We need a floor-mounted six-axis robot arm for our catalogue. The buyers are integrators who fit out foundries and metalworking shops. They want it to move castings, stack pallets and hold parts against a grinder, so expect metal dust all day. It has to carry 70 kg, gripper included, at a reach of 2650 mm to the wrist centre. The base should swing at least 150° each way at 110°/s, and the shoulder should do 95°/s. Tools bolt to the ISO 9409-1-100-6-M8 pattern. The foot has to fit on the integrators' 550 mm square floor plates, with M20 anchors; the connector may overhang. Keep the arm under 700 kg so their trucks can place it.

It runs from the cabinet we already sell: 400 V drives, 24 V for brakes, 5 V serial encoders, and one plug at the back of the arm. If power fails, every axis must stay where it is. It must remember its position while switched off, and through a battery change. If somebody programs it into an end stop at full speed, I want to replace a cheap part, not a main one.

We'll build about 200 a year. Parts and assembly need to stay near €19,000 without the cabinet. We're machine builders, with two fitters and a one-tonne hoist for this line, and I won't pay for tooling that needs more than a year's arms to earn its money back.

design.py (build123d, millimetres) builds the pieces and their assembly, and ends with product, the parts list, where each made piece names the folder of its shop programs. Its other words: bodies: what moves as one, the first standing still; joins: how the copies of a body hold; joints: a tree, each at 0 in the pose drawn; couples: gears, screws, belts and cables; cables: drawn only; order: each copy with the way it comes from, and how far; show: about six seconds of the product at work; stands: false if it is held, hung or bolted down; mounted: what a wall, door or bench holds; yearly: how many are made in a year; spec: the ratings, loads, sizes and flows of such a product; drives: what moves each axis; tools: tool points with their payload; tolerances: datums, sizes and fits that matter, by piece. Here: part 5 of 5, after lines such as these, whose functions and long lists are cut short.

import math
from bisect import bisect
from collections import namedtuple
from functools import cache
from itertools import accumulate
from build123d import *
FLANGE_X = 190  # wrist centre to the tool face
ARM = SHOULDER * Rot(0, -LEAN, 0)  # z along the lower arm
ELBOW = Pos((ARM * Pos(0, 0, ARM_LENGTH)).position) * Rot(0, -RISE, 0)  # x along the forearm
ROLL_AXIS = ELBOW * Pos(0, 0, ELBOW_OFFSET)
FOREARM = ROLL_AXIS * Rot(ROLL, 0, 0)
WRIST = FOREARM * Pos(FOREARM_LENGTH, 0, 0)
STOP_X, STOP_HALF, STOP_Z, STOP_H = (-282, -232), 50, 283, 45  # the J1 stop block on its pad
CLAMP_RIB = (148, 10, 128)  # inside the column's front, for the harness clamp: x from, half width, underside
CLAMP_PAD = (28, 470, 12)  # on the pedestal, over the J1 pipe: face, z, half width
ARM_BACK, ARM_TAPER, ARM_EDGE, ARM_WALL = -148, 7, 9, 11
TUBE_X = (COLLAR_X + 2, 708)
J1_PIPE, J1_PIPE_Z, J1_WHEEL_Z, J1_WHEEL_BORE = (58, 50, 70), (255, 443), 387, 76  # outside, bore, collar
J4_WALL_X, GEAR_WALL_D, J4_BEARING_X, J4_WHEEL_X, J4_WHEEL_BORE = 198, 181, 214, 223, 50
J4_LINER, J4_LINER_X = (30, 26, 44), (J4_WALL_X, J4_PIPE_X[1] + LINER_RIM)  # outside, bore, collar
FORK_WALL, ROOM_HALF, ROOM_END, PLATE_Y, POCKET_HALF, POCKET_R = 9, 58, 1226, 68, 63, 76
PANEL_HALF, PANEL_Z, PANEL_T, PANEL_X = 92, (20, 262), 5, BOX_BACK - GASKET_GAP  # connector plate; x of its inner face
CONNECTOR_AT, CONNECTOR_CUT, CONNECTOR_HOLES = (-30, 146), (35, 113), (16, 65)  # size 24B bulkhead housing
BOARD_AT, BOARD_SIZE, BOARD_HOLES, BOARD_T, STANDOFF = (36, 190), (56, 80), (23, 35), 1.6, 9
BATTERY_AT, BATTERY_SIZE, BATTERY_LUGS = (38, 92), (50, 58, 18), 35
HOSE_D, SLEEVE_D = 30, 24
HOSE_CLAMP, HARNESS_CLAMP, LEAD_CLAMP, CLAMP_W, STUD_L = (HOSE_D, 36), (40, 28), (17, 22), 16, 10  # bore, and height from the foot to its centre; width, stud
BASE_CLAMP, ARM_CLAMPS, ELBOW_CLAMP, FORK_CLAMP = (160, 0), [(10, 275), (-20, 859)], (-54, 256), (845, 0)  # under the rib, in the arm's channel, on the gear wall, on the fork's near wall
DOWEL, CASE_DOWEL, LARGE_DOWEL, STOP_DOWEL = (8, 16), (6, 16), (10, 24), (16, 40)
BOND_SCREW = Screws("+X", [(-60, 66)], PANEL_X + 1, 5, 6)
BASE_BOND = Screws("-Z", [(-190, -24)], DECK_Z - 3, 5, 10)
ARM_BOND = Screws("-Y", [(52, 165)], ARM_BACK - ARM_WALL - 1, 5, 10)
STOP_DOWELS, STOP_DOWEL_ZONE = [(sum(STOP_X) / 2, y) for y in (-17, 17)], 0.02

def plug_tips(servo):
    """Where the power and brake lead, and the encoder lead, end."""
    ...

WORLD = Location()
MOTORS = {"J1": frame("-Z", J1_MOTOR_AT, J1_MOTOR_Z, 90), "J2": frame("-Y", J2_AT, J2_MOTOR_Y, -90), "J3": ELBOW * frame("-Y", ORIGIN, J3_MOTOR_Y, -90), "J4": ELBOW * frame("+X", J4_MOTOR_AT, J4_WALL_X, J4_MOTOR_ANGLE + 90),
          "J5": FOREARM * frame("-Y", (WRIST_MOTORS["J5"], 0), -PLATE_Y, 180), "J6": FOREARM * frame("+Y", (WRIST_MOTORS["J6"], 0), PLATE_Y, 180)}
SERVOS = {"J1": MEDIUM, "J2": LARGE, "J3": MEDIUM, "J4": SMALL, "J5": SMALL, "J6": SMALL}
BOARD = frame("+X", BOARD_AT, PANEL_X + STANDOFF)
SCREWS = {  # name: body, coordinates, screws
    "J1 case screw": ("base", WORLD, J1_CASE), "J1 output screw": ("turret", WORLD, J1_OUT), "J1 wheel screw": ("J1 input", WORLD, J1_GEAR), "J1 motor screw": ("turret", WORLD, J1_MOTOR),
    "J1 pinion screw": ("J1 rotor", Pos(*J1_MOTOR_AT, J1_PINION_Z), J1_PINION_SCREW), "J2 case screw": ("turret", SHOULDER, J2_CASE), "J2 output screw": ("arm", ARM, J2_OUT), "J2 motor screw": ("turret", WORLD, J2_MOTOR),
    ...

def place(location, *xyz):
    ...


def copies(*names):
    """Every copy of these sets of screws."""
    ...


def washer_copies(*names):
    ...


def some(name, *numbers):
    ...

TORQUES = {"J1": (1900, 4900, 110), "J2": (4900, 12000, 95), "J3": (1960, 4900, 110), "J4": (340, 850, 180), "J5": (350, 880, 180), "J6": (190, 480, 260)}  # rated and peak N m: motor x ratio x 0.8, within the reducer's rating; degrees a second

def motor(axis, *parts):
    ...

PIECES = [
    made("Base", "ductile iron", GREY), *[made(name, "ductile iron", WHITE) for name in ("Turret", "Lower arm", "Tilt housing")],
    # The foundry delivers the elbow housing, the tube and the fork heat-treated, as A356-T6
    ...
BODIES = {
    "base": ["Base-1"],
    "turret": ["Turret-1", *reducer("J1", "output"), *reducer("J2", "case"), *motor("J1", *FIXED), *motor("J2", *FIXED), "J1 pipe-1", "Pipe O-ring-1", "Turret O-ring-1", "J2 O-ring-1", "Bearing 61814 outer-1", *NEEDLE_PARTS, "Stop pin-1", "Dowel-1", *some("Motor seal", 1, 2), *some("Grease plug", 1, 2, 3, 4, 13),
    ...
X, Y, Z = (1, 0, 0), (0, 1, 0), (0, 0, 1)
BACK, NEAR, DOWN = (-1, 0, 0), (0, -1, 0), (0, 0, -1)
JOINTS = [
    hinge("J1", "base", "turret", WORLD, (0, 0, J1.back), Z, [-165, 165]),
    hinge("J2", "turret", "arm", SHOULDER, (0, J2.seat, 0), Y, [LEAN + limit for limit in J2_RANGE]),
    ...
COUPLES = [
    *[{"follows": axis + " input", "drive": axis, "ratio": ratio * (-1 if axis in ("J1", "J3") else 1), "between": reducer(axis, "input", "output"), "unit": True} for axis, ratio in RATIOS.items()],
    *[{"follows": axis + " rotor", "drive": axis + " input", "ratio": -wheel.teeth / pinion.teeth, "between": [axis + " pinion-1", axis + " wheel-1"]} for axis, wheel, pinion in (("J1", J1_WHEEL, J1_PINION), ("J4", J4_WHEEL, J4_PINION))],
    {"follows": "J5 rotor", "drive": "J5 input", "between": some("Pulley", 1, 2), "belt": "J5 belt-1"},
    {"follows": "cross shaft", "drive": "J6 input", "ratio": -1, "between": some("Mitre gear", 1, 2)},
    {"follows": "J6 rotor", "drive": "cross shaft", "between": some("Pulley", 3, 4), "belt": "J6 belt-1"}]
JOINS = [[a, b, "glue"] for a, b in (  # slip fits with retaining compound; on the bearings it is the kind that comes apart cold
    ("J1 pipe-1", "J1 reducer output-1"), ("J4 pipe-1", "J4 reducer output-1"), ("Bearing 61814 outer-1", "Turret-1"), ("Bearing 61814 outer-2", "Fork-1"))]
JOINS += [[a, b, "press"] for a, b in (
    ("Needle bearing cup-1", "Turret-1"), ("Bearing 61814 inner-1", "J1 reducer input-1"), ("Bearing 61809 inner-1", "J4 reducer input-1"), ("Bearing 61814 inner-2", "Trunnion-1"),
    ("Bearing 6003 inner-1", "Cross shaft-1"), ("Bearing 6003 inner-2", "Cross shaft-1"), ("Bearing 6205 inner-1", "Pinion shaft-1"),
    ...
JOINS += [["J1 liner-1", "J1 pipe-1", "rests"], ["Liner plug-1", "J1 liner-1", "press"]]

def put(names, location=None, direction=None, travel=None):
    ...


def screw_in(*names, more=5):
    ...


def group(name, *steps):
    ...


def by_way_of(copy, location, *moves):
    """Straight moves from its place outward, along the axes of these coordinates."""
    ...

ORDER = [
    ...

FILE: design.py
    group("panel", put("Connector plate-1"), put(some("Standoff", 1, 2, 3, 4), WORLD, BACK, 15), put("Battery board-1", WORLD, X, 15), put("Washer-9", WORLD, X, 10), *screw_in("Board screw", "Earth stud"),
          put("Connector housing-1", WORLD, BACK, 15), *screw_in("Connector screw", more=60)),
    by_way_of("Liner plug-1", WORLD, (0, 0, 12), (0, -220, 0)),  # under the turret's clamp
    put("Harness clamp-1", WORLD, DOWN, 140), put("Washer-10", WORLD, DOWN, 10), *screw_in("Base earth stud"), put("Panel gasket-1", WORLD, BACK, 10), put(some("Gasket washer", *range(21, 29)), WORLD, BACK, 10),
    put("@panel", WORLD, BACK, 40), *screw_in("Panel screw"), put("Connector hood-1", WORLD, BACK, 30), put("Earth plate-1", WORLD, NEAR, 10), *screw_in("Earth screw"),
    group("lid", put("Battery lid-1"), put("Battery-1", WORLD, X, 15), *screw_in("Battery screw")),
    put("Lid gasket-1", WORLD, BACK, 10), *[put(some("Gasket washer", *range(k, k + 4)), WORLD, BACK, 10) for k in (29, 33)], put("@lid", WORLD, BACK, 30), *screw_in("Lid screw"),
    put("Floor cover-1", WORLD, DOWN, 20), *screw_in("Floor cover screw")]  # from below, like the J1 output screws, with the base on trestles


def cable(d, *runs, finish="black rubber"):
    """Each run: a body, its coordinates, and the points that the cable passes there."""
    spots = [(body, Vector(place(location, *p))) for body, location, *points in runs for p in points]
    steps = [(b[1] - a[1]).normalized() for a, b in zip(spots, spots[1:])]
    ways = [2 * steps[0] - (steps[0] + steps[1]).normalized(), *(a + b for a, b in zip(steps, steps[1:])), 2 * steps[-1] - (steps[-1] + steps[-2]).normalized()]
    return {"d": d, "finish": finish, "through": [[body, list(p), [round(v, 3) for v in w.normalized()]] for (body, p), w in zip(spots, ways)]}


def plug(axis, body, number):
    """The end of a lead: 0 in the power and brake plug, 1 in the encoder's."""
    return body, MOTORS[axis], plug_tips(SERVOS[axis])[number]


def up_the_pipe(x, y, z):
    """From a contact of the base's connector, at height z, round the loop, and at x, y through the J1 pipe to the turret's clamp."""
    spots, offset = [], Vector(x, y, 0)
    for before, here, after in zip(BASE_LOOP[-3::-1], BASE_LOOP[-2::-1], BASE_LOOP[::-1]):
        ahead = (Vector(after) - Vector(before)).normalized()
        offset = (offset - ahead * offset.dot(ahead)).normalized() * offset.length
        spots.insert(0, tuple(Vector(here) + offset))
    return ("base", WORLD, (INSERT_X, CONNECTOR_AT[0] + y / 4, z), *spots, (x, y, J1_PIPE_Z[0]), (x, y, J1_PIPE_Z[0] + 15)), ("turret", WORLD, (x, y, J1_PIPE_Z[1]), (x, y, CLAMP_PAD[1] + CLAMP_W / 2))


def along_the_forearm(y, z):
    """From the hose's end through the J4 liner to the fork's clamp; the lead twists over the tube's length."""
    return (("elbow", ROLL_AXIS, (HOSE_X - y, HOSE_END, 12 + z), (HOSE_X + 9 - 0.7 * y, -12 + 0.7 * y, 4 + z), (J4_LINER_X[0], y, z), (J4_LINER_X[0] + 12, y, z), (J4_LINER_X[1] + 25, y, z)),
            ("forearm", FOREARM, (TUBE_X[1], y, z), (770, y - 14, z), *[(FORK_CLAMP[0] + x, LEAD_CLAMP[1] - ROOM_HALF + 0.7 * y, 0.7 * z) for x in (-CLAMP_W / 2, CLAMP_W / 2)]))

# Rails, all but the 3.6 V from the cabinet through the base's connector; drives, contactors and the two-channel stop circuit are in the cabinet, and a stop cuts the drives and the brake rail:
#   400 V three-phase, a drive for each motor: J2 21 A (63 peak) on 4 x 4 mm2, J1 and J3 10 A (30) on 4 x 2.5, J4, J5 and J6 3.5 A (10.5) on 4 x 0.75;
#   24 V 5 A for the six brakes, each on its drive's brake output and on a pair in its motor's power lead, with a pair for the winding's thermistor;
#   5 V 1.5 A for the six encoders, each on its drive's feedback input by a screened lead;
#   3.6 V 1 mA from the battery board to the encoder contacts, which keeps the count of turns;
#   protective earth, from the connector to bare studs on its plate, in the base and in the lower arm, and in each power lead to the link that carries the motor.
INSERT_X, HOSE_END, HOSE_X, HOSE_Y = PANEL_X + 1, -44, J4_WALL_X - HOSE_CLAMP[1], ARM_BACK - ARM_WALL - HOSE_CLAMP[1]
# The harness lies slack from the connector to the base's clamp, so that the plate comes off; the 700 mm from there to the turret's clamp take the twist of J1
BASE_LOOP = [(INSERT_X, *CONNECTOR_AT), (-215, -36, 128), (-120, -74, 84), (-10, -122, 62), (100, -104, 76), (BASE_CLAMP[0], 0, CLAMP_RIB[2] - HARNESS_CLAMP[1]), (120, 92, 76), (30, 122, 54), (-48, 80, 72), (-44, 20, 140), (-6, 1, 215), (0, 0, J1_PIPE_Z[0])]
SLEEVE_AT, HOSE_START = (0, -7.5), 484
CABLES = [
    # The single cores and screened pairs of J3 to J6 run in a soft sleeve to the turret's clamp, and from there in the hose, which they leave as eight leads
    cable(SLEEVE_D, *up_the_pipe(*SLEEVE_AT, 150), ("turret", WORLD, (*SLEEVE_AT, HOSE_START))),
    cable(HOSE_D, ("turret", WORLD, (*SLEEVE_AT, HOSE_START), (-2, -24, 520), (-4, -64, 530), (8, -104, 507), (40, -140, 476), (94, -188, 455), (148, -236, 466), (175, -255, 530), (180, -250, 620)),
          ("arm", ARM, (-10, -226, 4), (2, -206, 110), (11, -196, 200), (ARM_CLAMPS[0][0], HOSE_Y, ARM_CLAMPS[0][1]), (7, -196, 400), (0, -204, 600), (-14, -196, 774), (ARM_CLAMPS[1][0], HOSE_Y, ARM_CLAMPS[1][1]), (-24, -200, 939), (-17, -218, 1019), (10, -238, 1086)),
          ("elbow", ELBOW, (74, -240, 42), (122, -212, 60), (136, -164, 102), (143, -143, 163), (157, -140, 222), (HOSE_X, -119, 247), *[(HOSE_X, y, ELBOW_CLAMP[1]) for y in (-84, -64, HOSE_END)])),
    cable(10, *up_the_pipe(-5.5, 12, 124), ("turret", WORLD, (-18, 16, 508), (-52, 34, 528), (-95, 90, 545), (-95, 180, 590), (-62, 250, 645), (-20, 266, 678)), plug("J1", "turret", 0)),
    cable(6, *up_the_pipe(-15, 4, 136), ("turret", WORLD, (-26, 8, 498), (-58, 24, 512), (-106, 88, 530), (-106, 175, 600), (-62, 225, 690), (-16, 232, 722)), plug("J1", "turret", 1)),
    cable(12, *up_the_pipe(6, 11, 108), ("turret", WORLD, (18, 14, 508), (48, 26, 520), (82, 48, 510), (115, 88, 494), (150, 160, 488), (172, 222, 515)), plug("J2", "turret", 0)),
    cable(6, *up_the_pipe(15.5, 3, 170), ("turret", WORLD, (26, 6, 495), (48, 18, 500), (82, 40, 488), (118, 72, 474), (162, 165, 474), (178, 265, 520)), plug("J2", "turret", 1)),
    cable(10, ("elbow", ELBOW, (153, HOSE_END, 253), (138, -14, 253), (104, -6, 245), (60, -10, 222), (30, 10, 188), (27, 60, 169), (27, 105, 168), (12, 156, 150), (-60, 184, 85), (-92, 184, 0), (-84, 184, -70), (-48, 184, -100), (-16, 184, -104))),  # into the side of the angled plug
    cable(6, ("elbow", ELBOW, (157, HOSE_END, 264), (144, -10, 265), (110, 2, 258), (62, -1, 234), (39, 16, 196), (36, 60, 171), (35, 105, 168), (24, 166, 154), (-55, 216, 85), (-84, 227, -25), (-58, 228, -120), (-24, 228, -160), (-1, 228, -140)), plug("J3", "elbow", 1)),
    cable(7, ("elbow", ELBOW, (168, HOSE_END, 265), (163, -12, 274), (138, 26, 288), (106, 66, 280), (98, 84, 256)), plug("J4", "elbow", 0)),
    cable(5, ("elbow", ELBOW, (162, HOSE_END, 268), (152, -14, 277), (115, 20, 280), (78, 60, 268), (67, 82, 251)), plug("J4", "elbow", 1)),
    cable(7, *along_the_forearm(-5, 5), ("forearm", FOREARM, (900, -26, 30), (960, 6, 51), (1070, 28, 54), (1098, 32, 36), (1104, 33, 12)), plug("J5", "forearm", 0)),
    cable(5, *along_the_forearm(5, 5), ("forearm", FOREARM, (896, -14, 26), (960, 26, 52), (1072, 46, 52), (1100, 52, 34), (1108, 60, 10)), plug("J5", "forearm", 1)),
    cable(7, *along_the_forearm(5, -5), plug("J6", "forearm", 0)),
    cable(5, *along_the_forearm(-5, -5), ("forearm", FOREARM, (900, -44, -5), (955, -50, -2)), plug("J6", "forearm", 1)),
    *[cable(1.6, ("base", WORLD, *[(PANEL_X + x, BATTERY_AT[0] + 2 * y, z) for x, z in ((8, BATTERY_AT[1] + BATTERY_SIZE[1] / 2), (24, 128), (48, 100), (76, 112), (66, 148), (34, 160))]), ("base", BOARD, (y, -30, BOARD_T)), finish=colour + " plastic")
      for y, colour in ((-1.25, "red"), (1.25, "black"))],  # long enough for the lid to come off
    cable(5, ("base", BOARD, (0, 26, BOARD_T)), ("base", WORLD, (PANEL_X + 36, 28, 214), (PANEL_X + 44, 0, 205), (PANEL_X + 28, -25, 194), (INSERT_X, CONNECTOR_AT[0], 190))),
    *[cable(4, run, finish="green plastic") for run in (
        ("base", WORLD, (INSERT_X, -40, 98), (PANEL_X + 20, -45, 92), (PANEL_X + 20, -55, 74), (PANEL_X + 6, *BOND_SCREW.points[0])),
        ("base", WORLD, (INSERT_X, -40, 194), (-255, -56, 176), (-205, -58, 172), (-178, -40, 205), (*BASE_BOND.points[0], BASE_BOND.seat - 5)),
        ("arm", ARM, (24, HOSE_Y, 250), (34, -186, 218), (47, -176, 188), (ARM_BOND.points[0][0], ARM_BOND.seat - 5, ARM_BOND.points[0][1])))]]  # the last is the earth core that leaves the hose below its first clamp

product = {
    "name": "Six-axis industrial robot arm", "yearly": 200,
    "pieces": {name: entry for entries in PIECES for name, entry in entries.items()},
    "bodies": {body: members + copies(*names) + washer_copies(*names) for body, members in BODIES.items() for names in [[name for name in SCREWS if SCREWS[name][0] == body]]},
    "joins": JOINS, "joints": JOINTS, "couples": COUPLES, "order": ORDER, "cables": CABLES,
    "drives": [{"joint": axis, "by": motor(axis, "stator", "rotor"), "rated": rated, "peak": peak, "speed": speed, "brake": True, **({"with": "J5"} if axis == "J6" else {})} for axis, (rated, peak, speed) in TORQUES.items()],
    "tools": [{"on": "Tool flange-1", "at": place(WRIST, FLANGE_X, 0, 0), "payload_kg": 70}],
    "stands": False, "mounted": ["Base-1"],
    # Both stop dowels are round, since both take the blow; each piece has its pair of holes reamed in one setting
    "tolerances": {name: {"features": [{"at": [*p, z], "d": STOP_DOWEL[0], "size": "H7", "position": STOP_DOWEL_ZONE} for p in STOP_DOWELS]}
                   for name, z in (("Base", STOP_Z - STOP_DOWEL[1] / 4), ("Stop block", STOP_DOWEL[1] / 4))},
    "show": [{"move": {"J1": -45, "J2": 48, "J3": 8, "J5": 43}, "seconds": 1.5},
             {"move": {"J2": 62, "J3": 6, "J5": 31}, "seconds": 0.6},
             {"move": {"J2": 30, "J3": -12, "J5": 81}, "seconds": 0.9},
             {"move": {"J1": 70, "J4": 90, "J5": -50, "J6": 180}, "seconds": 1.6},
             {"move": {"J2": 55, "J3": 10, "J4": 0, "J5": 34, "J6": 90}, "seconds": 1.1},
             {"move": {"J1": 0, "J2": 0, "J3": 0, "J5": 0, "J6": 0}, "seconds": 1.4}],
    "spec": {"grams": 575000,
             "volts": 400, "mates": [["Tool flange-1", "PCD 100"]]}}
